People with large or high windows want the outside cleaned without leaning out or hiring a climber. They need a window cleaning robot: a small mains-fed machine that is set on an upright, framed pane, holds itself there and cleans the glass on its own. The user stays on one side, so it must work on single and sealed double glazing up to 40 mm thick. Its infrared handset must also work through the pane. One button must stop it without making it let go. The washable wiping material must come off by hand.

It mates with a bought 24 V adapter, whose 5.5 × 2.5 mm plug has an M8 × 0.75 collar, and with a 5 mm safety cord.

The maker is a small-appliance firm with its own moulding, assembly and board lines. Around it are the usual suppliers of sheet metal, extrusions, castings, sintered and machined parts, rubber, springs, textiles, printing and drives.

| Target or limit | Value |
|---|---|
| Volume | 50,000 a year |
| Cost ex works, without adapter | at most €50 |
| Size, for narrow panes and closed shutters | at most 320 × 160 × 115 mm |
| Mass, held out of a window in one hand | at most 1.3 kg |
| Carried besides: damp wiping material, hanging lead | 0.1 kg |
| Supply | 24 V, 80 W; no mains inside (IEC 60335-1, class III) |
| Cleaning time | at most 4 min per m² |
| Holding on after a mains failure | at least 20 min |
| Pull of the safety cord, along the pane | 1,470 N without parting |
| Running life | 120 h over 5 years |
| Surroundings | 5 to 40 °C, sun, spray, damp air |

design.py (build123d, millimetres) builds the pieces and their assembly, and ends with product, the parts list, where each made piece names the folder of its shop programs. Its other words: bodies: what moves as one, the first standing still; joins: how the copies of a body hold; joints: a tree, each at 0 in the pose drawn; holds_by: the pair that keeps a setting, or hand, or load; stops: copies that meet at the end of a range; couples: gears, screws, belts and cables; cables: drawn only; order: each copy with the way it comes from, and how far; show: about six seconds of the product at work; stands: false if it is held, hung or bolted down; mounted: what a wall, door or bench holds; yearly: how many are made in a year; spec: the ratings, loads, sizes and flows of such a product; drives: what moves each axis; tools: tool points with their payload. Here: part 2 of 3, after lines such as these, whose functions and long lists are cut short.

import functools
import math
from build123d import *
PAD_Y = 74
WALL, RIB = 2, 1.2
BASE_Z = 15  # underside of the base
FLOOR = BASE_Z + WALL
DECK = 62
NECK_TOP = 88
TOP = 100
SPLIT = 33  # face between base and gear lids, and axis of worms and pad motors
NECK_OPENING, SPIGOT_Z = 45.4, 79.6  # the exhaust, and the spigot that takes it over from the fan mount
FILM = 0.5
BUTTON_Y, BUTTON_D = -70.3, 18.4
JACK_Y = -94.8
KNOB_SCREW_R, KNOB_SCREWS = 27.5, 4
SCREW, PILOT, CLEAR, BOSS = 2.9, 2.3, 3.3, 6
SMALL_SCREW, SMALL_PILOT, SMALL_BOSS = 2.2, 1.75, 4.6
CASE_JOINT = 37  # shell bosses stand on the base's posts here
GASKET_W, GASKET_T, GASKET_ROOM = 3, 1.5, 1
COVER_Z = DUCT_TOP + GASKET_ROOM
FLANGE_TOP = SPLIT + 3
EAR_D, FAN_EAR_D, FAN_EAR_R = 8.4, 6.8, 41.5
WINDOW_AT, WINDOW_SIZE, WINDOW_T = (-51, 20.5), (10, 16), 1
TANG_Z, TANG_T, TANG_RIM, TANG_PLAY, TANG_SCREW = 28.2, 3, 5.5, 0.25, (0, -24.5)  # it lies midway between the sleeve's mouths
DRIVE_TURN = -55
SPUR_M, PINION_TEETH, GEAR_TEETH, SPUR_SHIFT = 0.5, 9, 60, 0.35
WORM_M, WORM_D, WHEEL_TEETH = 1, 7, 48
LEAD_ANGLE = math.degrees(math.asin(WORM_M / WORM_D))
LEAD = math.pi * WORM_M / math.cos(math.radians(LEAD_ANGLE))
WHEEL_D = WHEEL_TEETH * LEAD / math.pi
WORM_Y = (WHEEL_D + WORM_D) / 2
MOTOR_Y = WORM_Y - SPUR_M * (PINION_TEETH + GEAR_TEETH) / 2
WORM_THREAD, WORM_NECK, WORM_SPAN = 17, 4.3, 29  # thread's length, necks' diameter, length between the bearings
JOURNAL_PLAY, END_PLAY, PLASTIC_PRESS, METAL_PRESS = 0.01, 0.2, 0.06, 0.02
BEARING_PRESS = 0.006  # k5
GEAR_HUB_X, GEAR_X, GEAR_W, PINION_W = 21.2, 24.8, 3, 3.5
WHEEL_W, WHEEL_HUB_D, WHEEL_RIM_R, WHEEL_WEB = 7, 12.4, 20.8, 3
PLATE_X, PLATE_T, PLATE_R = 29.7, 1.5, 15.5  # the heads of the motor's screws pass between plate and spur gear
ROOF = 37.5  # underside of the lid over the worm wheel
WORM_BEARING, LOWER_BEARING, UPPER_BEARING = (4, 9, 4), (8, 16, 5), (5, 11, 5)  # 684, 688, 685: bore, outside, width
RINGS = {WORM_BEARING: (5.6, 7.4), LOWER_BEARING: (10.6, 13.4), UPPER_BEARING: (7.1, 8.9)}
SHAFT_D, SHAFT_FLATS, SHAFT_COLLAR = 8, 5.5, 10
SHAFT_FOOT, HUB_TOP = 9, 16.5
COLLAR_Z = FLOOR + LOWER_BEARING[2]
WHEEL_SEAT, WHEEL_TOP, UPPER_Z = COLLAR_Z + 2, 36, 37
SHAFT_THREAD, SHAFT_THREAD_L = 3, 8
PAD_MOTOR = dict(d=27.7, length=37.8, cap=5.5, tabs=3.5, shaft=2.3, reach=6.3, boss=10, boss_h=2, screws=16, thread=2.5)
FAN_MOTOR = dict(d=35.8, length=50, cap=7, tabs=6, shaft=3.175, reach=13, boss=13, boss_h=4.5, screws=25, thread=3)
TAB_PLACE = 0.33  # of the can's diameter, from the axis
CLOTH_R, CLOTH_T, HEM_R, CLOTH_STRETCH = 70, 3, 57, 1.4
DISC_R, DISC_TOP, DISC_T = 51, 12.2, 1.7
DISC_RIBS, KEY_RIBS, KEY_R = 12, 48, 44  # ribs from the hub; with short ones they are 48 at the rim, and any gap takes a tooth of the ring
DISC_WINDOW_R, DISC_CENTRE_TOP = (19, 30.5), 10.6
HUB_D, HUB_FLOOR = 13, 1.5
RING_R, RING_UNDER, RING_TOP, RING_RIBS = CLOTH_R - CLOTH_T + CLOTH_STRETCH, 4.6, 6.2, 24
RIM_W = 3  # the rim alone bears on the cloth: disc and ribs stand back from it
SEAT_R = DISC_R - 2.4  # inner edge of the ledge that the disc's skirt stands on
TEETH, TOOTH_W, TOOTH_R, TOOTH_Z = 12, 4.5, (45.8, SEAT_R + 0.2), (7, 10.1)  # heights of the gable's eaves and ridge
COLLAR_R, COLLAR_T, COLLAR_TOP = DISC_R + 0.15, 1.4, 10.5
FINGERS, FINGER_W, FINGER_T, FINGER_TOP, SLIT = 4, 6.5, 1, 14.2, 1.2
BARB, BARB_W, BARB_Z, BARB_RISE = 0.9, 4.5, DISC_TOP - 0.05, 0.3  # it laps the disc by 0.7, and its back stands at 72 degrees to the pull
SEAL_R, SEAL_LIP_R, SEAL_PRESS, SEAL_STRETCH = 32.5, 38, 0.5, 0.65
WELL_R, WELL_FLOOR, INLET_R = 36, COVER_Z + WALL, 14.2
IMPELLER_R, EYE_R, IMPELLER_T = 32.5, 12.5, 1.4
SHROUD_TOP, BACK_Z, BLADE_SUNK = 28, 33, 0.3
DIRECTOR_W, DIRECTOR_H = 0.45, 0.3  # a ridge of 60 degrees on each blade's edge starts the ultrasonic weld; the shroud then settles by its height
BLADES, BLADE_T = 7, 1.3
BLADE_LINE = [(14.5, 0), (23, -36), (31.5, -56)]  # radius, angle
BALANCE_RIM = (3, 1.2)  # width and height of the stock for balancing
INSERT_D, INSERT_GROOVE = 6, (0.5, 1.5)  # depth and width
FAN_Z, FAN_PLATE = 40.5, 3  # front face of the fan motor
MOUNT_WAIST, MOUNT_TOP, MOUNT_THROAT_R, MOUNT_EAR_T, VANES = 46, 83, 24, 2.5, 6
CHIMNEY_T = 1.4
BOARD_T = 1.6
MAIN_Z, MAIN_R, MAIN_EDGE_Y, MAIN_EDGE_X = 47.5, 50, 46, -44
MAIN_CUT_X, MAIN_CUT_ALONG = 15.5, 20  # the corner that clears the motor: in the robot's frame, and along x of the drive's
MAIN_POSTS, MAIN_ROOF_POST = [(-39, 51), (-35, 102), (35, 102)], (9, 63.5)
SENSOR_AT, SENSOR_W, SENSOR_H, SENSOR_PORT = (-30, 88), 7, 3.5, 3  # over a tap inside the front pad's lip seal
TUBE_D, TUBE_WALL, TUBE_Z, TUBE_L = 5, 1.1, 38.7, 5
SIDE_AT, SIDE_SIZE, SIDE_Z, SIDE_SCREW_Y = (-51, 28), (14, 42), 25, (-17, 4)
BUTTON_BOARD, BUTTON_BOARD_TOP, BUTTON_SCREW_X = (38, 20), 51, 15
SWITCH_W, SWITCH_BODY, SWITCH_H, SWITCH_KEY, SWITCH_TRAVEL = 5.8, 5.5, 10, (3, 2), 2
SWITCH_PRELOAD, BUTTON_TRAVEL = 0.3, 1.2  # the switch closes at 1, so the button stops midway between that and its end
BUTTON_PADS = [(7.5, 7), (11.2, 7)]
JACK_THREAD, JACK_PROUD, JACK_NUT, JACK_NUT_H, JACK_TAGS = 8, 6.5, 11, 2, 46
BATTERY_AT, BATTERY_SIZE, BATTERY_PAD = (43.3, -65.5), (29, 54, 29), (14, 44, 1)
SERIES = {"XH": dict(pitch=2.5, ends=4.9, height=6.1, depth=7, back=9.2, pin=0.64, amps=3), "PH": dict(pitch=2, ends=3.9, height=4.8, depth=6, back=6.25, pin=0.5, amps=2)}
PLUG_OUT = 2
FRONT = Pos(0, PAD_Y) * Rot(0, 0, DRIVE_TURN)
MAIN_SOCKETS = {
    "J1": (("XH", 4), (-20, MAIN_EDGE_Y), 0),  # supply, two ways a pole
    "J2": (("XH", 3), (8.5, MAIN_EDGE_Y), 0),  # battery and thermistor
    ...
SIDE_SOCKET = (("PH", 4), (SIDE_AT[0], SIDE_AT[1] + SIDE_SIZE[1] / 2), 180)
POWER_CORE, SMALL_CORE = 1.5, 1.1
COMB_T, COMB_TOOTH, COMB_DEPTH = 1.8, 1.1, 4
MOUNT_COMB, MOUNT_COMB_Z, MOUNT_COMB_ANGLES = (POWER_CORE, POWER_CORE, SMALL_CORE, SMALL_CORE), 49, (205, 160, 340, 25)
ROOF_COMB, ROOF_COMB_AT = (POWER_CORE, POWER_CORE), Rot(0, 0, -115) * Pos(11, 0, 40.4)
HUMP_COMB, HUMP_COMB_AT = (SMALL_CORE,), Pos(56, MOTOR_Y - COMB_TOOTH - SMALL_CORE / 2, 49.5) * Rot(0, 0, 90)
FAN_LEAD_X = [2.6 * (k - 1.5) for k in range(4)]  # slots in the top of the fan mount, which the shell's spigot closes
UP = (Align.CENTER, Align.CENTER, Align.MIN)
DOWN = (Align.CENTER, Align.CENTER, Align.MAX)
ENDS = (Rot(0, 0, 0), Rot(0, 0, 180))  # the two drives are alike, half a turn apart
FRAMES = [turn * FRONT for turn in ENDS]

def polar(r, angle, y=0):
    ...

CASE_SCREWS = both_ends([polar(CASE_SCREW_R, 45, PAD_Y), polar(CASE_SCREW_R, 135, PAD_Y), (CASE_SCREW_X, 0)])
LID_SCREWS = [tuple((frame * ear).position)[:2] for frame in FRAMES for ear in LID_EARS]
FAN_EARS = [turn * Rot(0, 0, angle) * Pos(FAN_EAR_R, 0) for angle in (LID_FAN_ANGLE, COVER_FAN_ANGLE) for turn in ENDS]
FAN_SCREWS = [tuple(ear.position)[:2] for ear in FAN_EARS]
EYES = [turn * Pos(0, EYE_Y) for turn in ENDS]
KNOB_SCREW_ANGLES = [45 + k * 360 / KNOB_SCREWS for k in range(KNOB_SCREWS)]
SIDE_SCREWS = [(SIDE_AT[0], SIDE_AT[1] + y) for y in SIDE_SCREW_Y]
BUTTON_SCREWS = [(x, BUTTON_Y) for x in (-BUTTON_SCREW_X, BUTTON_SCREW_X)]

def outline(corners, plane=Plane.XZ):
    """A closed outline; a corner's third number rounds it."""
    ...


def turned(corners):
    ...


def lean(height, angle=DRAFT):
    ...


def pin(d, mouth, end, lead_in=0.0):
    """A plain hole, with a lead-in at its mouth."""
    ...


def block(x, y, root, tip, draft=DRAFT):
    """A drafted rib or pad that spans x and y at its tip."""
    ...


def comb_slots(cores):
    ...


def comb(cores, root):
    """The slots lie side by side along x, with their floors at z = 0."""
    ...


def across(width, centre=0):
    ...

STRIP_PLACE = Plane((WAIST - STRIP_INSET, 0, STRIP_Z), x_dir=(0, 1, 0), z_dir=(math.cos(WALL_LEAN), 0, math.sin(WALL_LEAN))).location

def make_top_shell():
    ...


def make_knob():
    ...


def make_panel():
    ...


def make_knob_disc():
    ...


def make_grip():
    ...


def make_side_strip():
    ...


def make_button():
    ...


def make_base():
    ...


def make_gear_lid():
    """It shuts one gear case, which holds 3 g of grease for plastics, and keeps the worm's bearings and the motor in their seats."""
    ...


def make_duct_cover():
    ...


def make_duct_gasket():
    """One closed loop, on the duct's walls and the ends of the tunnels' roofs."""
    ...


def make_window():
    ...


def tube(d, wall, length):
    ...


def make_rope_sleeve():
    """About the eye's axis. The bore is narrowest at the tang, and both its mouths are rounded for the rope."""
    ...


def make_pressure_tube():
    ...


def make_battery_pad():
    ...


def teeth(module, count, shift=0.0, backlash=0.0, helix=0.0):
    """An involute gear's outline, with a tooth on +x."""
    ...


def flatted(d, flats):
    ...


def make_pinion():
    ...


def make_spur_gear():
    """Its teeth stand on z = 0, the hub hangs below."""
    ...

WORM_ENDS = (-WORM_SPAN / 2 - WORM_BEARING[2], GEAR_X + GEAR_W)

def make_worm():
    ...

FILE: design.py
@functools.cache
def wheel_blank(outside):
    low, high = across(WHEEL_W, SPLIT)
    hub, web = WHEEL_HUB_D / 2, across(WHEEL_WEB, SPLIT)
    with BuildPart() as blank:
        revolve(outline([
            (0, WHEEL_SEAT), (hub - 0.1, WHEEL_SEAT), (hub, web[0], 0.6), (WHEEL_RIM_R, web[0], 0.6), (WHEEL_RIM_R + 0.1, low), (outside, low),
            (outside, high), (WHEEL_RIM_R + 0.1, high), (WHEEL_RIM_R, web[1], 0.6), (hub, web[1], 0.6), (hub - 0.1, WHEEL_TOP), (0, WHEEL_TOP)]), Axis.Z)
        add(pin(SHAFT_D - PLASTIC_PRESS, WHEEL_SEAT, WHEEL_TOP, 0.5), mode=Mode.SUBTRACT)  # it is pressed on the shaft's knurl
    return blank.part


@functools.cache
def make_worm_wheel():
    twist = math.degrees(lean(WHEEL_W, LEAD_ANGLE) / (WHEEL_D / 2))
    plan = teeth(WORM_M, WHEEL_TEETH, helix=LEAD_ANGLE)
    with BuildPart() as wheel:
        loft([Pos(0, 0, SPLIT + way * WHEEL_W / 2) * Rot(0, 0, way * twist / 2) * plan.face() for way in (-1, 1)], ruled=True)
        add(pin(2 * WHEEL_RIM_R + 2, FLOOR, ROOF), mode=Mode.SUBTRACT)
        add(wheel_blank(WHEEL_RIM_R + 1))
    return wheel.part


SHAFT_TOP = UPPER_Z + UPPER_BEARING[2]


def shaft_corners():
    r, top_r, collar = (SHAFT_D - JOURNAL_PLAY) / 2, (UPPER_BEARING[0] + BEARING_PRESS) / 2, COLLAR_Z + END_PLAY
    return [(r - 0.5, SHAFT_FOOT), (r, SHAFT_FOOT + 0.5), (r, collar), (SHAFT_COLLAR / 2, collar), (SHAFT_COLLAR / 2, WHEEL_SEAT), (SHAFT_D / 2, WHEEL_SEAT),
            (SHAFT_D / 2, UPPER_Z - 0.5), (SHAFT_D / 2 - 0.5, UPPER_Z), (top_r, UPPER_Z), (top_r, SHAFT_TOP - 0.4), (top_r - 0.4, SHAFT_TOP)]


SHAFT_FLAT_L = HUB_TOP + 0.2 - SHAFT_FOOT
SHAFT_DRILL, SHAFT_DRILL_L = 2.5, 10.5


def make_pad_shaft():
    with BuildPart() as shaft:
        revolve(outline([(0, SHAFT_FOOT), *shaft_corners(), (0, SHAFT_TOP)]), Axis.Z)
        with Locations(*[turn * Pos(0, SHAFT_FLATS / 2, SHAFT_FOOT) for turn in ENDS]):
            Box(SHAFT_D, 3, SHAFT_FLAT_L, align=(Align.CENTER, Align.MIN, Align.MIN), mode=Mode.SUBTRACT)
        with Locations((0, 0, SHAFT_FOOT)):
            add(pin(SHAFT_THREAD, 0, SHAFT_THREAD_L, 0.2), mode=Mode.SUBTRACT)
            add(turned([(0, 0), (SHAFT_DRILL / 2, 0), (SHAFT_DRILL / 2, SHAFT_DRILL_L), (0, SHAFT_DRILL_L + 0.3 * SHAFT_DRILL)]), mode=Mode.SUBTRACT)
    return shaft.part


PLATE_HOLES = [(0, PAD_MOTOR["boss"] + 0.1), *[(x, 2.7) for x in across(PAD_MOTOR["screws"])]]


def plate_plan():
    """Round above the axis (+x), square below, so that its slot keeps it from turning."""
    with BuildSketch() as plan:
        Circle(PLATE_R - 0.1)
        Rectangle(2 * PLATE_R, 2 * PLATE_R, align=(Align.MAX, Align.CENTER), mode=Mode.SUBTRACT)
        Rectangle(SPLIT - FLOOR, 2 * PLATE_R - 0.2, align=(Align.MAX, Align.CENTER))
        fillet(plan.vertices().group_by(Axis.X)[0], 2)
    return plan.sketch


def make_motor_plate():
    with BuildPart() as plate:
        extrude(plate_plan(), PLATE_T)
        for x, d in PLATE_HOLES:
            with Locations((x, 0, PLATE_T)):
                Hole(d / 2)
    return plate.part


# ================================================================ Pad
def gabled(section, r):
    """A rib or tooth along +x, between two radii; section: half of its corners (y, z), from the root on."""
    with BuildPart() as part:
        extrude(outline([*section, *[(-y, z) for y, z in section[::-1]]], Plane.YZ.offset(r[0] - 1)), r[1] - r[0] + 2, dir=(1, 0, 0))
        add(block(r, across(2 * TOOTH_W), section[0][1], section[-1][1]), mode=Mode.INTERSECT)
    return part.part


@functools.cache
def make_disc():
    under, hub_r, (window_in, window_out) = DISC_TOP - DISC_T, HUB_D / 2, DISC_WINDOW_R
    section = [(RIB / 2 + 0.03, DISC_CENTRE_TOP), (RIB / 2 - 0.03, RING_UNDER + 0.7), (0.1, RING_UNDER)]  # the edge slides off a tooth of the ring
    with BuildPart() as disc:
        with PolarLocations(0, KEY_RIBS):
            add(gabled(section, (KEY_R, DISC_R - 1)))
        with PolarLocations(0, DISC_RIBS):
            add(gabled(section, (hub_r - 0.7, KEY_R + 1)))
        add(turned([(SEAT_R - 0.9, RING_UNDER), (DISC_R, RING_UNDER), (DISC_R, RING_TOP + 0.3), (SEAT_R - 0.3, RING_TOP + 0.3)]), mode=Mode.SUBTRACT)
        # Outer plate with the seal's spigot, and the skirt, which suction presses shut on the cloth ring's ledge
        revolve(outline([
            (window_out, under), (DISC_R - 1.8, under), (DISC_R - 1.7, RING_TOP), (DISC_R - 0.3, RING_TOP), (DISC_R, RING_TOP + 0.3), (DISC_R - lean(DISC_TOP - RING_TOP), DISC_TOP),
            (SEAL_R, DISC_TOP), (SEAL_R, DISC_TOP + 1.3), (SEAL_R - 0.5, DISC_TOP + 1.8), (window_out + 0.15, DISC_TOP + 1.8)]), Axis.Z)
        # The hub with the sunken inner plate
        revolve(outline([
            (0, SHAFT_FOOT - HUB_FLOOR), (5, SHAFT_FOOT - HUB_FLOOR), (5.1, RING_UNDER), (hub_r, RING_UNDER), (hub_r + 0.1, DISC_CENTRE_TOP - 1.6), (window_in, DISC_CENTRE_TOP - 1.6),
            (window_in, DISC_CENTRE_TOP), (hub_r, DISC_CENTRE_TOP, 1), (hub_r - 0.15, HUB_TOP), (0, HUB_TOP)]), Axis.Z)
        extrude(Plane.XY.offset(SHAFT_FOOT) * flatted(SHAFT_D + 0.1, SHAFT_FLATS + 0.1), HUB_TOP - SHAFT_FOOT, mode=Mode.SUBTRACT)
        add(turned([(0, HUB_TOP), (SHAFT_D / 2 + 0.4, HUB_TOP), (SHAFT_FLATS / 2, HUB_TOP - 0.8), (0, HUB_TOP - 0.8)]), mode=Mode.SUBTRACT)
        add(pin(SHAFT_THREAD + 0.4, RING_UNDER, SHAFT_FOOT), mode=Mode.SUBTRACT)
    return disc.part


def by_finger(corners, width):
    """A turned section, cut down to a width at the finger on +x."""
    with BuildPart() as part:
        add(turned(corners))
        add(block((DISC_R - 6, DISC_R + 6), across(width), RING_UNDER - 1, FINGER_TOP + 1), mode=Mode.INTERSECT)
    return part.part


def under_barb():
    """The notch in the ledge that frees a barb from the mould. The skirt covers all but 0.2 of it, so that a pad leaks by 4 mm2 in all."""
    root, tip = COLLAR_R + lean(BARB_Z - RING_UNDER), BARB_Z + BARB_RISE
    return by_finger([(SEAT_R - 1.5, RING_UNDER), (root, RING_UNDER), (COLLAR_R, BARB_Z), (COLLAR_R - BARB, tip), (SEAT_R - 1, tip)], BARB_W)


@functools.cache
def make_cloth_ring():
    """The fingers bend by 2.3 %. It goes on with about 30 N, holds about 50 N, and is peeled off by its rim."""
    inside = lambda z: COLLAR_R + lean(z - RING_TOP)
    collar, finger = COLLAR_R + COLLAR_T, COLLAR_R + FINGER_T
    with BuildPart() as ring:
        # Rim, flange, the ledge for the disc's skirt, and the collar with its lead-in
        revolve(outline([
            (SEAT_R, RING_UNDER), (RING_R - RIM_W - 0.1, RING_UNDER), (RING_R - RIM_W, CLOTH_T), (RING_R, CLOTH_T, 1), (RING_R, RING_TOP, 1), (collar + 0.1, RING_TOP), (collar, COLLAR_TOP),
            (inside(COLLAR_TOP) + 0.6, COLLAR_TOP), (inside(COLLAR_TOP - 1.2), COLLAR_TOP - 1.2), (COLLAR_R, RING_TOP), (SEAT_R, RING_TOP)]), Axis.Z)
        with PolarLocations(0, RING_RIBS, 7.5):
            add(block((COLLAR_R + 0.8, RING_R - 1.5), across(RIB), RING_UNDER + 0.5, RING_UNDER - 0.6))
        # Gabled teeth turn the ring until they drop between the disc's ribs, and drive it
        with PolarLocations(0, TEETH, 2.5 * 360 / KEY_RIBS):
            add(gabled([(TOOTH_W / 2, RING_UNDER), (TOOTH_W / 2 - 0.03, TOOTH_Z[0]), (0.1, TOOTH_Z[1])], TOOTH_R))
        with PolarLocations(0, FINGERS):
            add(block((DISC_R - 2, collar + 1), across(FINGER_W + 2 * SLIT), FINGER_TOP, RING_TOP), mode=Mode.SUBTRACT)
            add(by_finger([(COLLAR_R, RING_TOP), (finger + 0.05, RING_TOP), (finger - 0.03, FINGER_TOP), (inside(FINGER_TOP), FINGER_TOP)], FINGER_W))
            add(by_finger([(COLLAR_R, BARB_Z), (finger - 0.3, BARB_Z), (finger - 0.3, FINGER_TOP), (COLLAR_R - 0.15, FINGER_TOP), (COLLAR_R - BARB, BARB_Z + BARB_RISE)], BARB_W))
            add(under_barb(), mode=Mode.SUBTRACT)
    return ring.part


def make_cloth():
    """A bonnet of microfibre; its elastic hem closes over the ring's flange."""
    top, inside = RING_TOP + CLOTH_T, CLOTH_R - CLOTH_T
    with BuildPart() as cloth:
        revolve(outline([(0, 0), (CLOTH_R, 0, 4), (CLOTH_R, top, 4), (HEM_R, top), (HEM_R, RING_TOP, CLOTH_T - 0.2), (inside, RING_TOP, 1), (inside, CLOTH_T, 1), (0, CLOTH_T)]), Axis.Z)
    return cloth.part


def make_lip_seal():
    """The lip points outward, so that the air's pressure closes it on the base."""
    lip = BASE_Z + SEAL_PRESS
    with BuildPart() as seal:
        revolve(outline([(SEAL_R - SEAL_STRETCH, DISC_TOP), (SEAL_R + 2.6, DISC_TOP), (SEAL_R + 2.7, DISC_TOP + 1.2), (SEAL_LIP_R, lip - 0.5), (SEAL_LIP_R, lip), (SEAL_LIP_R - 0.5, lip),
                         (SEAL_R + 2, DISC_TOP + 1.8), (SEAL_R - SEAL_STRETCH, DISC_TOP + 1.8)]), Axis.Z)
    return seal.part


# ================================================================ Fan
def blade_plan(thickness):
    with BuildSketch() as plan:
        with BuildLine(mode=Mode.PRIVATE) as line:
            ThreePointArc(*[polar(r, angle) for r, angle in BLADE_LINE])
        SlotArc(line.edge(), thickness)
    return plan.sketch


IMPELLER_FOOT, IMPELLER_TOP, IMPELLER_BORE = FAN_Z - FAN_MOTOR["reach"], BACK_Z + IMPELLER_T, 3.15
INSERT_WAIST = across(INSERT_GROOVE[1], (IMPELLER_FOOT + IMPELLER_TOP) / 2)


def insert_body():
    r, waist = INSERT_D / 2, INSERT_D / 2 - INSERT_GROOVE[0]
    return turned([(0, IMPELLER_FOOT), (r, IMPELLER_FOOT), (r, INSERT_WAIST[0]), (waist, INSERT_WAIST[0]), (waist, INSERT_WAIST[1]), (r, INSERT_WAIST[1]), (r, IMPELLER_TOP), (0, IMPELLER_TOP)])


def make_impeller_insert():
    """Its knurl carries the torque and its groove the thrust, so that the press fit lies in brass."""
    with BuildPart() as insert:
        add(insert_body())
        add(pin(IMPELLER_BORE, IMPELLER_TOP, IMPELLER_FOOT, 0.3), mode=Mode.SUBTRACT)
    return insert.part


@functools.cache
def make_impeller():
    """The rim on its back is stock: once the shroud is welded on, it is notched until the wheel is balanced to G6.3, 0.04 g mm."""
    hub, (rim_w, rim_h), blade_h = INSERT_D / 2 + 1.6, BALANCE_RIM, BACK_Z - SHROUD_TOP + BLADE_SUNK
    with BuildPart() as blade:
        extrude(blade_plan(BLADE_T), blade_h, taper=1)
        extrude(Pos(0, 0, blade_h) * blade_plan(DIRECTOR_W), DIRECTOR_H, taper=30)
    with BuildPart() as impeller:
        revolve(outline([(0, IMPELLER_FOOT), (hub, IMPELLER_FOOT, 0.8), (hub + 0.2, BACK_Z, 1), (IMPELLER_R, BACK_Z), (IMPELLER_R - 0.05, IMPELLER_TOP + rim_h),
                         (IMPELLER_R - rim_w + 0.5, IMPELLER_TOP + rim_h), (IMPELLER_R - rim_w - 0.5, IMPELLER_TOP), (0, IMPELLER_TOP)]), Axis.Z)
        with PolarLocations(0, BLADES):
            add(Pos(0, 0, BACK_Z) * blade.part.mirror(Plane.XY))
        add(insert_body(), mode=Mode.SUBTRACT)
    return impeller.part


@functools.cache
def make_impeller_shroud():
    under = SHROUD_TOP - IMPELLER_T
    with BuildPart() as shroud:
        revolve(outline([(EYE_R, WELL_FLOOR - 1.4), (EYE_R + 1.2, WELL_FLOOR - 1.4), (EYE_R + 1.3, under), (IMPELLER_R, under), (IMPELLER_R, SHROUD_TOP), (EYE_R + 0.1, SHROUD_TOP, 0.8)]), Axis.Z)
        for k in range(BLADES):  # the blades' edges are welded into these grooves
            extrude(Pos(0, 0, SHROUD_TOP) * Rot(0, 0, k * 360 / BLADES) * blade_plan(BLADE_T - 0.1), -BLADE_SUNK - DIRECTOR_H, mode=Mode.SUBTRACT)
    return shroud.part


MOUNT_COMBS = [Rot(0, 0, angle) * Pos(MOUNT_THROAT_R + CHIMNEY_T + 0.2, 0, MOUNT_COMB_Z) for angle in MOUNT_COMB_ANGLES]


@functools.cache
def make_fan_mount():
    """A hood over the impeller and a chimney, which leads the damp air along the motor and out of the neck, past the electrics; vanes carry the motor's cup."""
    can_r, plate = FAN_MOTOR["d"] / 2 + 0.1, FAN_Z - FAN_PLATE
    mouth = MOUNT_THROAT_R + lean(MOUNT_TOP - MOUNT_WAIST)
    chimney_foot = mouth + CHIMNEY_T + lean(MOUNT_TOP - MOUNT_WAIST)
    with BuildPart() as mount:
        revolve(outline([
            (0, FLANGE_TOP - 1.6), (WELL_R - 0.4, FLANGE_TOP - 1.6), (WELL_R - 0.12, FLANGE_TOP - 1.2), (WELL_R - 0.1, FLANGE_TOP), (WELL_R + 1.2, FLANGE_TOP),
            (WELL_R + 0.9, MOUNT_WAIST - 2.4, 5), (chimney_foot, MOUNT_WAIST + 1.7, 2), (mouth + CHIMNEY_T, MOUNT_TOP), (0, MOUNT_TOP)]), Axis.Z)
        with Locations(*MOUNT_COMBS):
            add(comb(MOUNT_COMB, MOUNT_WAIST - 5 - MOUNT_COMB_Z))
        revolve(outline([(0, FLANGE_TOP - 1.6), (WELL_R - 1.2, FLANGE_TOP - 1.6), (WELL_R - 1.35, MOUNT_WAIST - 4, 3), (MOUNT_THROAT_R, MOUNT_WAIST), (mouth, MOUNT_TOP - 0.8),
                         (mouth + 0.5, MOUNT_TOP), (0, MOUNT_TOP)]), Axis.Z, mode=Mode.SUBTRACT)
        for x in FAN_LEAD_X:
            add(block(across(POWER_CORE, x), (can_r, WELL_R), MOUNT_TOP + 1, SPIGOT_Z - POWER_CORE - 0.1), mode=Mode.SUBTRACT)
        revolve(outline([(0, plate), (can_r + 1.8, plate, 1.5), (can_r + 2, MOUNT_WAIST), (can_r + 0.5, MOUNT_WAIST), (can_r + 0.1, MOUNT_WAIST - 0.5), (can_r, FAN_Z), (0, FAN_Z)]), Axis.Z)
        with BuildPart(mode=Mode.PRIVATE) as vane:
            add(block((can_r + 1, WELL_R), across(1.4), MOUNT_WAIST, plate + 1))
            add(turned([(0, plate), (WELL_R, plate), (WELL_R, MOUNT_WAIST - 3.5), (MOUNT_THROAT_R, MOUNT_WAIST + 1), (0, MOUNT_WAIST + 1)]), mode=Mode.INTERSECT)
        with PolarLocations(0, VANES, 15):
            add(vane.part)
        with BuildSketch(Plane.XY.offset(FLANGE_TOP)):
            with Locations(*[ear * Pos(-6, 0) for ear in FAN_EARS]):
                SlotCenterToCenter(12, FAN_EAR_D)
            Circle(WELL_R + 0.4, mode=Mode.SUBTRACT)
        extrude(amount=MOUNT_EAR_T)
        with Locations(*FAN_SCREWS):
            add(pin(CLEAR, FLANGE_TOP, FAN_Z), mode=Mode.SUBTRACT)
        add(pin(FAN_MOTOR["boss"] + 0.1, FAN_Z, plate, 0.4), mode=Mode.SUBTRACT)
        with Locations(*[(x, 0) for x in across(FAN_MOTOR["screws"])]):
            add(pin(FAN_MOTOR["thread"] + 0.4, FAN_Z, plate), mode=Mode.SUBTRACT)
    return mount.part


# ================================================================ Boards, bare
def main_board_plan():
    with BuildSketch() as plan:
        with Locations((0, PAD_Y)):
            Circle(MAIN_R)
        with Locations((MAIN_EDGE_X, MAIN_EDGE_Y)):
            Rectangle(-MAIN_EDGE_X, PAD_Y - MAIN_EDGE_Y, align=Align.MIN)
            Rectangle(2 * MAIN_R, 2 * MAIN_R, align=Align.MIN, mode=Mode.INTERSECT)
        with BuildSketch(mode=Mode.PRIVATE) as corner:
            with Locations((MAIN_CUT_X, 0)):
                Rectangle(2 * MAIN_R, 4 * MAIN_R, align=Align.MIN)
            with Locations(FRONT * Pos(MAIN_CUT_ALONG, 0)):
                Rectangle(2 * MAIN_R, 4 * MAIN_R, align=(Align.MIN, Align.CENTER), mode=Mode.INTERSECT)
        add(corner.sketch, mode=Mode.SUBTRACT)
        fillet([v for v in plan.vertices() if v.Y < PAD_Y + 12], 1.5)
    return plan.sketch


def small_board_plan(size):
    with BuildSketch() as plan:
        RectangleRounded(*size, 1.5)
    return plan.sketch


MAIN_HOLES = [(*spot, 3.2) for spot in (*MAIN_POSTS, MAIN_ROOF_POST)]
SIDE_HOLES = [(0, y, 2.4) for y in SIDE_SCREW_Y]
BUTTON_HOLES = [(x, 0, 2.4) for x, _ in BUTTON_SCREWS]


def bare_board(plan, holes):
    with BuildPart() as board:
        extrude(plan, BOARD_T)
        for x, y, d in holes:
            with Locations((x, y, BOARD_T)):
                Hole(d / 2)
    return board.part


def make_main_board():
    return bare_board(main_board_plan(), MAIN_HOLES)


def make_side_board():
    return bare_board(small_board_plan(SIDE_SIZE), SIDE_HOLES)


def make_button_board():
    return bare_board(small_board_plan(BUTTON_BOARD), BUTTON_HOLES)


# ================================================================ Bought parts
def can_motor(d, length, cap, tabs, shaft, reach, boss, boss_h, screws, thread):
    """The front face lies on z = 0 and the shaft points to +z; screws along x, terminals along y."""
    with BuildPart() as motor:
        revolve(outline([(0, -length - 2), (boss / 2, -length - 2, 0.8), (boss / 2, -length), (d / 2 - 0.5, -length), (d / 2 - 0.5, cap - length), (d / 2, cap - length),
                         (d / 2, 0, 0.9), (boss / 2, 0), (boss / 2, boss_h, 0.4), (0, boss_h)]), Axis.Z)
        add(pin(shaft + 0.04, boss_h, -length + 1), mode=Mode.SUBTRACT)
        with Locations(*[(0, y, -length) for y in across(2 * TAB_PLACE * d)]):
            Box(2.8, 0.5, tabs, align=DOWN)
        with Locations(*[(x, 0) for x in across(screws)]):
            add(pin(thread, 0, -5), mode=Mode.SUBTRACT)
    return motor.part


def motor_shaft(shaft, reach, length, **_):
    with BuildPart() as part:
        revolve(outline([(0, 1.5 - length), (shaft / 2, 1.5 - length), (shaft / 2, reach - 0.2), (shaft / 2 - 0.2, reach), (0, reach)]), Axis.Z)
    return part.part


def make_pad_motor():
    return can_motor(**PAD_MOTOR)


def make_pad_motor_shaft():
    return motor_shaft(**PAD_MOTOR)


def make_fan_motor():
    with BuildPart() as motor:
        add(can_motor(**FAN_MOTOR))
        with Locations(*[(0, y, -12) for y in across(FAN_MOTOR["d"])]):
            Box(12, 4, 9, mode=Mode.SUBTRACT)  # cooling windows
        with BuildSketch(Plane.XY.offset(-FAN_MOTOR["length"])):
            for angle in range(0, 360, 90):
                with BuildLine(mode=Mode.PRIVATE) as vent:
                    CenterArc((0, 0), 9, angle + 22, 46)
                SlotArc(vent.edge(), 1.8)
        extrude(amount=3, mode=Mode.SUBTRACT)
    return motor.part


def make_fan_motor_shaft():
    return motor_shaft(**FAN_MOTOR)


def inner_ring(bearing):
    bore, _, width = bearing
    return tube(RINGS[bearing][0], (RINGS[bearing][0] - bore) / 2, width)


def outer_ring(bearing):
    """With its balls and shields, which stand back from the faces."""
    _, outside, width = bearing
    inner, land = (d / 2 for d in RINGS[bearing])
    return turned([(inner + 0.02, 0.3), (land, 0.3), (land, 0), (outside / 2, 0), (outside / 2, width), (land, width), (land, width - 0.3), (inner + 0.02, width - 0.3)])


def pan_screw(d, length, head_d, head_h, point):
    with BuildPart() as screw:
        tip = 0.1 * d if point > d / 2 else d / 2 - point
        revolve(outline([(0, -length), (tip, -length), (d / 2, point - length), (d / 2, 0), (head_d / 2, 0), (head_d / 2, head_h, 0.55 * head_h), (0, head_h)]), Axis.Z)
        with Locations(Pos(0, 0, head_h), Pos(0, 0, head_h) * Rot(0, 0, 90)):
            Box(0.5 * head_d, 0.12 * head_d, 0.55 * head_h, align=DOWN, mode=Mode.SUBTRACT)
    return screw.part


def make_washer():
    return tube(9, 2.9, 0.8)


def make_jack():
    """Threaded DC socket for a 5.5 x 2.5 plug; the rest of its M8 x 0.75 thread takes the plug's collar."""
    under, top = DECK - WALL, DECK + JACK_PROUD
    with BuildPart() as jack:
        revolve(outline([(0, JACK_TAGS + 5), (4.5, JACK_TAGS + 5), (4.5, under - 2), (5.5, under - 2), (5.5, under), (JACK_THREAD / 2, under), (JACK_THREAD / 2, top - 0.4),
                         (JACK_THREAD / 2 - 0.4, top), (2.9, top), (2.9, top - 10), (1.2, top - 10), (1.2, top - 1.5, 1), (0, top - 1.5)]), Axis.Z)
        with Locations((0, 0, JACK_TAGS), (0, -3.2, JACK_TAGS)):
            Box(2.2, 0.4, 5, align=UP)
    return jack.part

def make_jack_nut():
    with BuildPart() as nut:
        with BuildSketch():
            RegularPolygon(JACK_NUT / 2, 6, major_radius=False)
        extrude(amount=JACK_NUT_H)
        add(turned([(JACK_THREAD / 2, 0), (6.4, 0), (6.4, JACK_NUT_H - 0.5), (JACK_NUT / 2 - 0.1, JACK_NUT_H), (JACK_THREAD / 2, JACK_NUT_H)]), mode=Mode.INTERSECT)
    return nut.part


def make_switch():
    with BuildPart() as switch:
        Box(SWITCH_W, SWITCH_W, SWITCH_BODY, align=UP)
        with Locations((0, 0, SWITCH_BODY)):
            Box(*[side + 0.1 for side in SWITCH_KEY], 1 + SWITCH_TRAVEL, align=DOWN, mode=Mode.SUBTRACT)
    return switch.part


def make_switch_key():
    with BuildPart() as key:
        with Locations((0, 0, SWITCH_H - SWITCH_PRELOAD)):
            Box(*SWITCH_KEY, SWITCH_H - SWITCH_BODY + 1, align=DOWN)
    return key.part


def make_vacuum_sensor():
    """It hangs under the board, at z = 0, with its port down."""
    with BuildPart() as sensor:
        Box(SENSOR_W, SENSOR_W, SENSOR_H, align=DOWN)
        Cylinder(SENSOR_PORT / 2, MAIN_Z - TUBE_Z, align=DOWN)
        add(pin(1.2, TUBE_Z - MAIN_Z, -SENSOR_H), mode=Mode.SUBTRACT)
    return sensor.part


def make_battery():
    """Four 14500 cells, two by two, in a sleeve."""
    width, length, height = BATTERY_SIZE
    with BuildPart() as battery:
        with BuildSketch(Plane.XZ):
            RectangleRounded(width, height, width / 4, align=(Align.CENTER, Align.MIN))
        extrude(amount=length / 2, both=True)
        fillet(battery.faces().filter_by(Axis.Y).edges(), 1.2)
    return battery.part


def jst_width(series, ways):
    return (ways - 1) * SERIES[series]["pitch"] + SERIES[series]["ends"]


def jst_pins(series, ways):
    return [(k - (ways - 1) / 2) * SERIES[series]["pitch"] for k in range(ways)]


def jst_socket_code(series, ways):
    return f"S{ways}B-{series}-{'A' if series == 'XH' else 'K'}"


def jst_plug(series, ways, tight=0.04):
    """In its socket's place: the mouth at y = 0, the board at z = 0. The rib on top is its key."""
    width, height, depth = jst_width(series, ways), SERIES[series]["height"], SERIES[series]["depth"]
    with BuildPart() as plug:
        with Locations((0, -PLUG_OUT, height / 2)):
            Box(width - 1.6 + tight, PLUG_OUT + depth - 1.2, height - 1.9 + tight, align=(Align.CENTER, Align.MIN, Align.CENTER))
            Box(width, 1, height - 0.4, align=(Align.CENTER, Align.MIN, Align.CENTER))
            Box(1.2, PLUG_OUT + 4, height / 2 - 0.2, align=(Align.CENTER, Align.MIN, Align.MIN))
    return plug.part


def jst_socket(series, ways):
    height, depth, back, section = (SERIES[series][size] for size in ("height", "depth", "back", "pin"))
    with BuildPart() as socket:
        Box(jst_width(series, ways), depth, height, align=(Align.CENTER, Align.MIN, Align.MIN))
        add(jst_plug(series, ways, 0), mode=Mode.SUBTRACT)
        with Locations((0, 0, height)):
            Box(1.2, 4, 1, align=(Align.CENTER, Align.MIN, Align.MAX), mode=Mode.SUBTRACT)
        for x in jst_pins(series, ways):  # the pins bend down into the board
            with Locations((x, back, 0)):
                Box(section, section, height / 2, align=UP)
            with Locations((x, depth - 0.5, height / 2)):
                Box(section, back + section / 2 + 0.5 - depth, section, align=(Align.CENTER, Align.MIN, Align.CENTER))
    return socket.part


# ================================================================ Assembly
SOCKETS = {**{name: (*socket, MAIN_Z) for name, socket in MAIN_SOCKETS.items()}, "side": (*SIDE_SOCKET, SIDE_Z)}
SOCKET_PLACES = {name: Pos(*mouth, z + BOARD_T) * Rot(0, 0, turn) for name, (_, mouth, turn, z) in SOCKETS.items()}
SOCKETS_OF = {kind: [name for name in SOCKETS if SOCKETS[name][0] == kind] for kind, *_ in SOCKETS.values()}
PADS = [turn * Pos(0, PAD_Y) for turn in ENDS]
WORMS = [frame * Pos(0, WORM_Y, SPLIT) * Rot(0, 90, 0) for frame in FRAMES]
MOTORS = [frame * Pos(PLATE_X + PLATE_T, MOTOR_Y, SPLIT) * Rot(0, -90, 0) for frame in FRAMES]
FLIP = Rot(180, 0, 0)
FAN = Pos(0, 0, FAN_Z) * FLIP
WORM_BEARINGS = [worm * Pos(0, 0, z) for worm in WORMS for z in (WORM_ENDS[0], WORM_SPAN / 2)]

if __name__ == "__main__":
    screw, long_screw, small_screw = pan_screw(SCREW, 9.5, 5.5, 2.4, 2.3), pan_screw(SCREW, 13, 5.5, 2.4, 2.3), pan_screw(SMALL_SCREW, 6.5, 4.2, 1.8, 1.8)
    pad_motor_screw, fan_motor_screw, disc_screw = pan_screw(2.5, 4, 4.7, 1.4, 0.3), pan_screw(3, 6, 5.6, 2.4, 0.35), pan_screw(3, 8, 5.6, 2.4, 0.35)
    grip, sleeve, washer = make_grip(), make_rope_sleeve(), make_washer()
    pad_motor, pad_motor_shaft, plate, pinion, gear = make_pad_motor(), make_pad_motor_shaft(), make_motor_plate(), make_pinion(), make_spur_gear()
    shaft, seal, cloth = make_pad_shaft(), make_lip_seal(), make_cloth()
    inner, outer = ({bearing: ring(bearing) for bearing in RINGS} for ring in (inner_ring, outer_ring))
    socket, plug = ({kind: part(*kind) for kind in SOCKETS_OF} for part in (jst_socket, jst_plug))
    washer_z = SHAFT_FOOT - HUB_FLOOR - 0.8
    assembly = Compound(children=[
        Pos() * make_base(),  # Base-1
        Pos() * make_top_shell(),  # Top shell-1
        Pos() * make_knob(),  # Knob-1
        Pos(0, 0, TOP - FILM) * make_knob_disc(),  # Knob disc-1
        Pos(0, 0, DECK - FILM) * make_panel(),  # Panel-1
        *[turn * grip for turn in ENDS],  # Grip
        STRIP_PLACE * make_side_strip(),  # Side strip-1
        ENDS[1] * STRIP_PLACE * make_side_strip(),  # Warning strip-1
        Pos(0, BUTTON_Y) * make_button(),  # Button-1
        Pos(0, JACK_Y) * make_jack(),  # Jack-1
        Pos(0, JACK_Y, DECK) * make_jack_nut(),  # Jack nut-1
        *[place * sleeve for place in EYES],  # Rope sleeve
        Pos(*WINDOW_AT, BASE_Z) * make_window(),  # Window-1
        Pos() * make_duct_cover(),  # Duct cover-1
        Pos(0, 0, COVER_Z - GASKET_T) * make_duct_gasket(),  # Duct gasket-1
        *[frame * make_gear_lid() for frame in FRAMES],  # Gear lid
        *[place * pad_motor for place in MOTORS],  # Pad motor
        *[place * pad_motor_shaft for place in MOTORS],  # Pad motor shaft
        *[place * plate for place in MOTORS],  # Motor plate
        *[place * Pos(0, 0, PAD_MOTOR["reach"]) * Rot(0, 180, 90 - 180 / PINION_TEETH) * pinion for place in MOTORS],  # Pinion
        *[place * Pos(0, 0, GEAR_X) * gear for place in WORMS],  # Spur gear
        *[place * make_worm() for place in WORMS],  # Worm
        *[place * inner[WORM_BEARING] for place in WORM_BEARINGS],  # Worm bearing inner
        *[place * outer[WORM_BEARING] for place in WORM_BEARINGS],  # Worm bearing outer
        *[frame * make_worm_wheel() for frame in FRAMES],  # Worm wheel
        *[place * shaft for place in PADS],  # Pad shaft
        *[place * Pos(0, 0, FLOOR) * inner[LOWER_BEARING] for place in PADS],  # Lower bearing inner
        *[place * Pos(0, 0, FLOOR) * outer[LOWER_BEARING] for place in PADS],  # Lower bearing outer
        *[place * Pos(0, 0, UPPER_Z) * inner[UPPER_BEARING] for place in PADS],  # Upper bearing inner
        *[place * Pos(0, 0, UPPER_Z) * outer[UPPER_BEARING] for place in PADS],  # Upper bearing outer
        *[place * make_disc() for place in PADS],  # Disc
        *[place * seal for place in PADS],  # Lip seal
        *[place * make_cloth_ring() for place in PADS],  # Cloth ring
        *[place * cloth for place in PADS],  # Cloth
        *[place * Pos(0, 0, washer_z) * washer for place in PADS],  # Disc washer
        *[place * Pos(0, 0, washer_z) * FLIP * disc_screw for place in PADS],  # Disc screw
        Pos() * make_fan_mount(),  # Fan mount-1
        FAN * make_fan_motor(),  # Fan motor-1
        FAN * make_fan_motor_shaft(),  # Fan motor shaft-1
        Pos() * make_impeller(),  # Impeller-1
        Pos() * make_impeller_insert(),  # Impeller insert-1
        Pos() * make_impeller_shroud(),  # Impeller shroud-1
        Pos(0, 0, MAIN_Z) * make_main_board(),  # Main board-1
        Pos(*SIDE_AT, SIDE_Z) * make_side_board(),  # Side board-1
        Pos(0, BUTTON_Y, BUTTON_BOARD_TOP - BOARD_T) * make_button_board(),  # Button board-1
        Pos(0, BUTTON_Y, BUTTON_BOARD_TOP) * make_switch(),  # Switch-1
        Pos(0, BUTTON_Y, BUTTON_BOARD_TOP) * make_switch_key(),  # Switch key-1
        Pos(*SENSOR_AT, MAIN_Z) * make_vacuum_sensor(),  # Vacuum sensor-1
        Pos(*SENSOR_AT, TUBE_Z) * make_pressure_tube(),  # Pressure tube-1
        Pos(*BATTERY_AT, FLOOR) * make_battery_pad(),  # Battery pad-1
        Pos(*BATTERY_AT, FLOOR + BATTERY_PAD[2]) * make_battery(),  # Battery-1
        *[SOCKET_PLACES[name] * socket["XH", 2] for name in SOCKETS_OF["XH", 2]],  # Socket 2 way
        *[SOCKET_PLACES[name] * socket["XH", 3] for name in SOCKETS_OF["XH", 3]],  # Socket 3 way
        *[SOCKET_PLACES[name] * socket["XH", 4] for name in SOCKETS_OF["XH", 4]],  # Socket 4 way
        *[SOCKET_PLACES[name] * socket["XH", 5] for name in SOCKETS_OF["XH", 5]],  # Socket 5 way
        *[SOCKET_PLACES[name] * socket["PH", 2] for name in SOCKETS_OF["PH", 2]],  # Small socket 2 way
        *[SOCKET_PLACES[name] * socket["PH", 4] for name in SOCKETS_OF["PH", 4]],  # Small socket 4 way
        *[SOCKET_PLACES[name] * plug["XH", 2] for name in SOCKETS_OF["XH", 2]],  # Plug 2 way
        *[SOCKET_PLACES[name] * plug["XH", 3] for name in SOCKETS_OF["XH", 3]],  # Plug 3 way
        *[SOCKET_PLACES[name] * plug["XH", 4] for name in SOCKETS_OF["XH", 4]],  # Plug 4 way
        *[SOCKET_PLACES[name] * plug["XH", 5] for name in SOCKETS_OF["XH", 5]],  # Plug 5 way
        *[SOCKET_PLACES[name] * plug["PH", 2] for name in SOCKETS_OF["PH", 2]],  # Small plug 2 way
        *[SOCKET_PLACES[name] * plug["PH", 4] for name in SOCKETS_OF["PH", 4]],  # Small plug 4 way
        *[place * Pos(x, 0, PLATE_T) * pad_motor_screw for place in MOTORS for x in across(PAD_MOTOR["screws"])],  # Pad motor screw
        *[FAN * Pos(x, 0, FAN_PLATE) * fan_motor_screw for x in across(FAN_MOTOR["screws"])],  # Fan motor screw
        *[Pos(*spot, FLANGE_TOP) * screw for spot in LID_SCREWS],  # Screw
        *[place * Pos(*TANG_SCREW, TANG_Z + TANG_T) * screw for place in EYES],  # Screw
        *[Pos(x, y, MAIN_Z + BOARD_T) * screw for x, y, _ in MAIN_HOLES],  # Screw
        *[Pos(*polar(KNOB_SCREW_R, angle), NECK_TOP - WALL) * FLIP * screw for angle in KNOB_SCREW_ANGLES],  # Screw
        *[Pos(*spot, CASE_JOINT - WALL) * FLIP * screw for spot in CASE_SCREWS],  # Screw
        *[Pos(*spot, FLANGE_TOP + MOUNT_EAR_T) * long_screw for spot in FAN_SCREWS],  # Long screw
        *[Pos(*spot, SIDE_Z + BOARD_T) * small_screw for spot in SIDE_SCREWS],  # Small screw
        *[Pos(*spot, BUTTON_BOARD_TOP - BOARD_T) * FLIP * small_screw for spot in BUTTON_SCREWS],  # Small screw
    ])


# ================================================================ Product
def copies(name, first, last=None):
    return [f"{name}-{k}" for k in range(first, (last or first) + 1)]


def tapped(motor):
    return [{"male": False, "d": motor["thread"], "pitch": {2.5: 0.45, 3: 0.5}[motor["thread"]], "from": [x, 0, 0], "to": [x, 0, -3]} for x in across(motor["screws"])]


def made(material, finish, **more):
    return {"material": material, "finish": finish, **more}


def bought(name, material, finish, grams, **more):
    return {"bought": name, "material": material, "finish": finish, "grams": grams, **more}


def jst_name(part, series, ways):
    return f"{part if series == 'XH' else 'Small ' + part.lower()} {ways} way"


PAD_MOTOR_NAME = "brushed DC motor 385, suppressed, shaft ordered 6.3 long, 24 V, 9000 rpm idle, 0.008 N m at 0.4 A, stall 0.048 N m at 2 A"
FAN_MOTOR_NAME = "brushed DC motor 545, suppressed, 18 V, 22500 rpm under load, 0.02 N m, 3.5 A"
SWITCH_NAME = "push switch for boards, momentary, 5.8 x 5.8 x 10, closes at 1 of 2 mm travel, 4 N, 30 V 0.1 A"
MADE = {
    "Base": made("ABS", "black plastic"),
    "Top shell": made("ABS", "#f2f1f6 plastic"),
    "Knob": made("ABS", "#f2f1f6 plastic"),
    "Knob disc": made("PC", "#060606 plastic"),
    "Panel": made("PC", "#060606 plastic"),  # smoked: it looks black, and passes the lamps and infrared
    "Grip": made("rubber EPDM", "black rubber"),
    "Side strip": made("PET", "#55565a plastic", flexible=True),
    "Warning strip": made("PET", "#f2c200 plastic", flexible=True),  # printed in black: After any fall into / the cord: do not use / until base is replaced
    "Button": made("ABS", "#141414 plastic"),
    "Rope sleeve": made("zinc", "nickel"),
    "Window": made("PC", "clear"),
    "Duct cover": made("ABS", "black plastic"),
    "Duct gasket": made("foam", "dark grey foam"),
    "Gear lid": made("ABS", "black plastic"),
    "Motor plate": made("galvanised steel DX51D", "zinc steel"),
    "Pinion": made("brass C360", "brass"),
    "Spur gear": made("acetal (POM)", "white plastic"),
    "Worm": made("stainless steel 303", "stainless steel"),
    "Worm wheel": made("acetal (POM)", "white plastic"),
    "Pad shaft": made("stainless steel 303", "stainless steel", threads=[{"male": False, "d": SHAFT_THREAD, "pitch": 0.5, "from": [0, 0, SHAFT_FOOT], "to": [0, 0, SHAFT_FOOT + SHAFT_THREAD_L]}]),
    "Disc": made("PBT-GF30", "black plastic"),
    "Lip seal": made("silicone", "grey rubber"),
    "Cloth ring": made("ABS", "black plastic"),
    "Cloth": made("fabric", "#8d8d92 fabric"),
    "Fan mount": made("PA6-GF30", "black plastic"),
    "Impeller": made("PA6-GF30", "dark grey plastic"),
    "Impeller insert": made("brass C360", "brass"),
    "Impeller shroud": made("PA6-GF30", "dark grey plastic"),
    "Main board": made("FR4", "green"),
    "Side board": made("FR4", "green"),
    "Button board": made("FR4", "green"),
    "Pressure tube": made("silicone", "white rubber"),
    "Battery pad": made("foam", "dark grey foam"),
}
BOUGHT = {
    "Pad motor": bought(PAD_MOTOR_NAME, "steel", "zinc steel", 74.3, threads=tapped(PAD_MOTOR)),
    "Pad motor shaft": bought(PAD_MOTOR_NAME, "steel", "steel", 1.4),
    "Fan motor": bought(FAN_MOTOR_NAME, "steel", "zinc steel", 156, threads=tapped(FAN_MOTOR)),
    "Fan motor shaft": bought(FAN_MOTOR_NAME, "steel", "steel", 3.8),
    # The lower bearings shut the gear cases from the wet side: they are the rubber-sealed 2RS kind, which their name leaves out
    **{f"{place} bearing {ring}": {"bought": f"BEARING {size}"} for place, size in (("Worm", 684), ("Lower", 688), ("Upper", 685)) for ring in ("inner", "outer")},
    "Jack": bought("DC barrel socket 5.5 x 2.5, threaded M8 x 0.75, 30 V 5 A", "brass", "nickel", 5,
                   threads=[{"male": True, "d": JACK_THREAD, "pitch": 0.75, "from": [0, 0, DECK + JACK_PROUD], "to": [0, 0, DECK - WALL]}]),
    "Jack nut": bought("panel nut M8 x 0.75, 11 across flats", "brass", "nickel", 0.9, threads=[{"male": False, "d": JACK_THREAD, "pitch": 0.75, "from": [0, 0, 0], "to": [0, 0, JACK_NUT_H]}]),
    "Switch": bought(SWITCH_NAME, "pa6", "black plastic", 0.4),
    "Switch key": bought(SWITCH_NAME, "pom", "grey plastic", 0.03),
    "Vacuum sensor": bought("gauge pressure sensor XGZP6859, -10 to 0 kPa, 3.3 V", "pps", "black plastic", 0.4),
    "Battery": bought("lithium-ion pack 4S 14500, 14.8 V 800 mAh, with protection board and thermistor", "lithium-ion cells", "#1257d0 plastic", 82),
    **{jst_name("Socket", series, ways): bought(f"JST {jst_socket_code(series, ways)} side-entry board socket, {SERIES[series]['amps']} A a way", "pa6", "white plastic", 0.15 * ways)
       for series, ways in SOCKETS_OF},
    **{jst_name("Plug", series, ways): bought(f"JST {series}{'P' if series == 'XH' else 'R'}-{ways} crimp plug, {SERIES[series]['amps']} A a way", "pa6", "white plastic", 0.1 * ways)
       for series, ways in SOCKETS_OF},
    "Screw": {"bought": "TAPPING 2.9x9.5"},
    "Long screw": {"bought": "TAPPING 2.9x13"},
    "Small screw": {"bought": "TAPPING 2.2x6.5"},
    # The three machine screws come with a locking patch on the thread, which their names leave out
    "Pad motor screw": {"bought": "ISO7380 M2.5x4"},
    "Fan motor screw": {"bought": "ISO7045 M3x6"},
    "Disc screw": {"bought": "ISO7045 M3x8", "finish": "stainless steel"},
    "Disc washer": bought("large washer ISO 7093 M3, 3.2 x 9 x 0.8", "stainless steel", "stainless steel", 0.35),
}
DRIVES = [(1, "front", 1), (2, "rear", -1)]  # copy, name, side of the origin
SOCKET_COPIES, PLUG_COPIES = ({name: f"{jst_name(part, *kind)}-{k + 1}" for kind, names in SOCKETS_OF.items() for k, name in enumerate(names)} for part in ("Socket", "Plug"))
ABOVE, BELOW = [0, 0, 1], [0, 0, -1]


def put(names, way=ABOVE, travel=30, **more):
    return {"put": [names] if isinstance(names, str) else names, "from": list(way), "travel": travel, **more}


def group(name, first, *steps):
    return {"group": name, "steps": [{"put": [first] if isinstance(first, str) else first}, *steps]}


def rings(place, k):
    return [f"{place} bearing inner-{k}", f"{place} bearing outer-{k}"]


def along_worm(side):
    return [round(side * v, 4) for v in (*polar(1, DRIVE_TURN), 0)]


def drive_steps(k, name, side):
    """Each unit goes into its seats alone. The gears are greased before the lid goes on, and the drive is run before the fan covers its last ear."""
    out, back = along_worm(side), along_worm(-side)
    return [
        put(rings("Lower", k)),
        group(f"{name} worm", f"Worm-{k}", put(rings("Worm", 2 * k - 1), back, 10), put(rings("Worm", 2 * k), out, 15), put(f"Spur gear-{k}", out, 10)),
        put(f"@{name} worm"),
        group(f"{name} motor", [f"Pad motor-{k}", f"Pad motor shaft-{k}"], put(f"Motor plate-{k}", back, 10),
              put(copies("Pad motor screw", 2 * k - 1, 2 * k), back, 10), put(f"Pinion-{k}", back, 10)),
        put(f"@{name} motor"),
        group(f"{name} shaft", f"Pad shaft-{k}", put(f"Worm wheel-{k}"), put(rings("Upper", k), travel=10)),
        put(f"@{name} shaft", lead=WHEEL_TEETH * LEAD / math.tan(math.radians(LEAD_ANGLE)), at=[0, side * PAD_Y, 0]),
        put(f"Gear lid-{k}"), put(copies("Screw", 3 * k - 2, 3 * k), travel=15),
    ]


def pad_steps(k, name, _):
    return [
        group(f"{name} disc", f"Disc-{k}", put(f"Lip seal-{k}", travel=10)), put(f"@{name} disc", BELOW, 20),
        put(f"Disc washer-{k}", BELOW, 10), put(f"Disc screw-{k}", BELOW, 15),
        group(f"{name} cloth", f"Cloth ring-{k}", put(f"Cloth-{k}", BELOW, 15)), put(f"@{name} cloth", BELOW, 15),
    ]


def plug_step(name):
    x, y = polar(1, SOCKETS[name][2] - 90)
    return put(PLUG_COPIES[name], (round(x, 4), round(y, 4), 0), 6.5)


def lead(colour, d, points):
    """One core, through points of the chassis."""
    points = [Vector(p) for p in points]
    ways = [((b - p).normalized() if b != p else Vector()) + ((p - a).normalized() if a != p else Vector()) for a, p, b in zip([points[0], *points], points, [*points[1:], points[-1]])]
    return {"d": d, "finish": f"{colour} rubber", "through": [["chassis", [round(v, 2) for v in p], [round(v, 3) for v in w.normalized()]] for p, w in zip(points, ways)]}


def into(name, way, run=4):
    """The last two points of a core that enters a way of a plug."""
    kind = SOCKETS[name][0]
    return [tuple((SOCKET_PLACES[name] * Pos(jst_pins(*kind)[way], -PLUG_OUT - y, SERIES[kind[0]]["height"] / 2)).position) for y in (run, 0)]


def in_comb(place, cores, slot, layer, way):
    """The points where a core enters and leaves a comb, as the lower (0) or upper (1) one of its slot."""
    return [tuple((place * Pos(comb_slots(cores)[slot], way * y, (layer + 0.5) * cores[slot] + 0.02)).position) for y in across(2 * COMB_T)]


def in_drive(frame, points):
    return [tuple((frame * Pos(*point)).position) for point in points]


def abreast(points, shift):
    """A way that runs level with the given one, so far to its right."""
    points = [Vector(p) for p in points]
    return [tuple(p + (b - a).cross(Vector(0, 0, 1)).normalized() * shift) for a, p, b in zip([points[0], *points], points, [*points[1:], points[-1]])]


def bundled(points, slot, layer, d):
    """One core's way in a bundle that lies two wide and two high."""
    return [(x, y, z + layer * d) for x, y, z in abreast(points, (slot - 0.5) * (d + 0.3))]


def round_the_fan(slot, layer, first, way):
    """Through two of the fan mount's combs."""
    between = Rot(0, 0, 22.5 * way) * MOUNT_COMBS[first] * Pos(comb_slots(MOUNT_COMB)[slot], 0, (layer + 0.5) * MOUNT_COMB[slot])
    return [*in_comb(MOUNT_COMBS[first], MOUNT_COMB, slot, layer, way), tuple(between.position), *in_comb(MOUNT_COMBS[first + 1], MOUNT_COMB, slot, layer, way)]


def down_the_fan(way):
    """Over the rim of the fan motor, down the chimney, out through a slot in its top and on to J3."""
    x, z = FAN_LEAD_X[way], SPIGOT_Z - POWER_CORE / 2 - 0.05
    return [(x, 15.2, FAN_TAB_Z - 0.4), (x, 18.4, FAN_TAB_Z - 2.5), (x, 19.6, FAN_TAB_Z - 6.5), (x, 19.1, z + 4), (x, 20.1, z + 0.9), (x, 22.8, z), (x, 25.8, z),
            (x, 29.1, z - 1.4), (x, 30.4, z - 5), (x - 1, 30.8, 63), (x - 3.5, 34.2, 55.2), *into("J3", way + 1)]


def motor_tail(way):
    """From a pad motor's near (-1) or far (1) terminal up behind its end, in the drive's frame."""
    x, y = PLATE_X + PLATE_T + PAD_MOTOR["length"] + 2, TAB_PLACE * PAD_MOTOR["d"]
    return [(x, MOTOR_Y + way * y, SPLIT), (x + 0.5, MOTOR_Y + way * (y - 0.7), SPLIT + 4), (x + 1, MOTOR_Y + way * (y - 4), SPLIT + 9)]


FAN_TAB_Y, FAN_TAB_Z = TAB_PLACE * FAN_MOTOR["d"], FAN_Z + FAN_MOTOR["length"] + 4
# The leads from the top shell have just the slack that lets it lift clear of the fan; from the first comb on they are fast to the chassis
SUPPLY_LOOP = [(-8, -97.5, 44.5), (-13.5, -104, 43.5), (-10, -113, 43), (0, -116, 43), (10, -112, 42.5), (14.5, -100, 42), (15.5, -85, 41.6)]
SUPPLY_WAY = [(11, -56, 42), (3, -43, 45), (-10, -31, 49), (-20, -22, 49.8)]
BUTTON_LOOP = [(16, -52, 47), (22, -47, 51), (21, -40, 54.5), (10, -37, 55), (-8, -36, 54.5), (-21, -26, 52)]
BATTERY_WAY = [(41.5, -32, 42), (36, -24, 47), (28.5, -17, 49.6)]
REAR_MOTOR_WAY = [(-33, 22, 49.8), (-40, 34, 50), (-49.5, 45, 50), (-54.5, 56, 51)]

# Rails and their loads:
#   24 V, 3.33 A   from the adapter: jack, J1 (two ways a pole, 6 A), fuse F1 5 A, switch Q6, to the bus; the charger U2 takes 0.25 A ahead of Q6
#   14.8 V         from the battery: J2, fuse F2 3 A, switch Q8, which is on only while the adapter is in or the fan runs, and diode D1, to the bus
#                  when the mains fails; U2 charges it at 0.29 A, then at 16.8 V, in about 3 hours, and watches its thermistor on J2.1
#   bus            fan motor, 18 V 3.5 A, on J3 (two ways a pole), pulsed by Q3 (three quarters on the adapter), with shunt and free-wheel diode;
#                  C1 and C20 bear 2.1 A of ripple against its 1.5 A, and D9 clips spikes;
#                  the controller throttles it so that the robot takes at most 80 W from the adapter
#   drive rail     the bus through Q1, which starts softly and which the controller opens when the button stops the robot: the front pad motor on J4 from bridge U5
#                  and the rear one on J5 from U6, 0.4 A each, limited to 0.65 A by their shunts
#   3.3 V          from converter U3, 0.3 A: controller U1, inertial sensor U7, vacuum sensor U8, receiver U9, lamps and buzzer;
#                  the button on J6; the side board's lamp and receiver on J7
CABLES = [
    *[lead(("black", "red")[slot], POWER_CORE, [
        (0, JACK_Y - 3.2 * (1 - slot), JACK_TAGS + 1 + layer * POWER_CORE), *bundled(SUPPLY_LOOP, slot, layer, POWER_CORE), *in_comb(FRAMES[1] * ROOF_COMB_AT, ROOF_COMB, slot, layer, 1),
        *bundled(SUPPLY_WAY, slot, layer, POWER_CORE), *round_the_fan(1 - slot, layer, 0, -1), *bundled([(-22.5, 22, 50.2), (-20, 31, 51)], slot, layer, POWER_CORE), *into("J1", 2 * slot + layer)])
      for slot in (0, 1) for layer in (0, 1)],
    *[lead("white", SMALL_CORE, [(x, BUTTON_Y + y, BUTTON_BOARD_TOP - BOARD_T), (x + 0.5, BUTTON_Y + y + 1.2, 46.6), (x + 1.5, BUTTON_Y + y + 5, 45.4), *bundled(BUTTON_LOOP, 0.5, k, SMALL_CORE),
                                 *round_the_fan(2, k, 0, -1), (-28 + k, 22, 50 + k), *into("J6", k, 6)]) for k, (x, y) in enumerate(BUTTON_PADS)],
    *[lead(colour, POWER_CORE, [(BATTERY_AT[0] + 1.8 * (k - 1), BATTERY_AT[1] + BATTERY_SIZE[1] / 2, 41), *bundled(BATTERY_WAY, slot, layer, POWER_CORE), *round_the_fan(slot, layer, 2, 1),
                                *bundled([(19.5, 22.5, 50.2), (12, 31, 51.2)], slot, layer, POWER_CORE), *into("J2", k)])
      for k, (colour, slot, layer) in enumerate((("white", 0, 0), ("black", 0, 1), ("red", 1, 0)))],
    *[lead("red", POWER_CORE, [(0.8 * (2 * way - 5), FAN_TAB_Y, FAN_TAB_Z), *down_the_fan(way)]) for way in (2, 3)],
    *[lead("black", POWER_CORE, [*abreast([(0, -FAN_TAB_Y, FAN_TAB_Z), (-7.5, -9.5, FAN_TAB_Z), (-11.5, -2, FAN_TAB_Z), (-8, 7, FAN_TAB_Z)], 1.6 * way - 0.8), *down_the_fan(way)]) for way in (0, 1)],
    *[lead(colour, SMALL_CORE, [*in_drive(FRONT, [*motor_tail(2 * k - 1), (67, MOTOR_Y + 1.5 * (2 * k - 1), 48.6 + k)]), *in_comb(FRONT * HUMP_COMB_AT, HUMP_COMB, 0, k, 1),
                                *in_drive(FRONT, [(45, 14 + k, 50.6 + k), (38.5 + k, 26, 51.4 + k), (33 + k, 37 + 2 * k, 52)]), *into("J4", k, 3)]) for k, colour in enumerate(("red", "black"))],
    *[lead(colour, SMALL_CORE, [*in_drive(FRAMES[1], [*motor_tail(2 * k - 1)[:2 + k], (74 + k, 1 + k, 44 + 2 * k)]), (-38 - k, -3, 48.6 + k), *in_comb(MOUNT_COMBS[1], MOUNT_COMB, 3, k, -1),
                                *bundled(REAR_MOTOR_WAY, 0.5, k, SMALL_CORE), (-53.5 - k, 63.5 + 2 * k, 52), *into("J5", 1 - k, 3)]) for k, colour in enumerate(("red", "black"))],
    *[lead("white", SMALL_CORE, [*into("side", k)[::-1], (-44 - 0.8 * x, 66, 29.5), (-44.5 - 0.7 * x, 75 - 0.8 * x, 29.5), (-51.5, 80 - x, 31), (-56.5, 80 - x, 37), (-56.3, 80 - x, 46), *into("J7", k, 5)])
      for k, x in enumerate(jst_pins(*SIDE_SOCKET[0]))],
]
PAD_PIECES = ("Worm wheel", "Pad shaft", "Lower bearing inner", "Upper bearing inner", "Disc", "Lip seal", "Cloth ring", "Cloth", "Disc washer", "Disc screw")
MOVING = {
    **{f"{name} pad": [f"{piece}-{k}" for piece in PAD_PIECES] for k, name, _ in DRIVES},
    **{f"{name} worm": [f"Worm-{k}", f"Spur gear-{k}", *copies("Worm bearing inner", 2 * k - 1, 2 * k)] for k, name, _ in DRIVES},
    **{f"{name} rotor": [f"Pad motor shaft-{k}", f"Pinion-{k}"] for k, name, _ in DRIVES},
    "impeller": ["Fan motor shaft-1", "Impeller insert-1", "Impeller-1", "Impeller shroud-1"],
    "button": ["Button-1", "Switch key-1"],
}
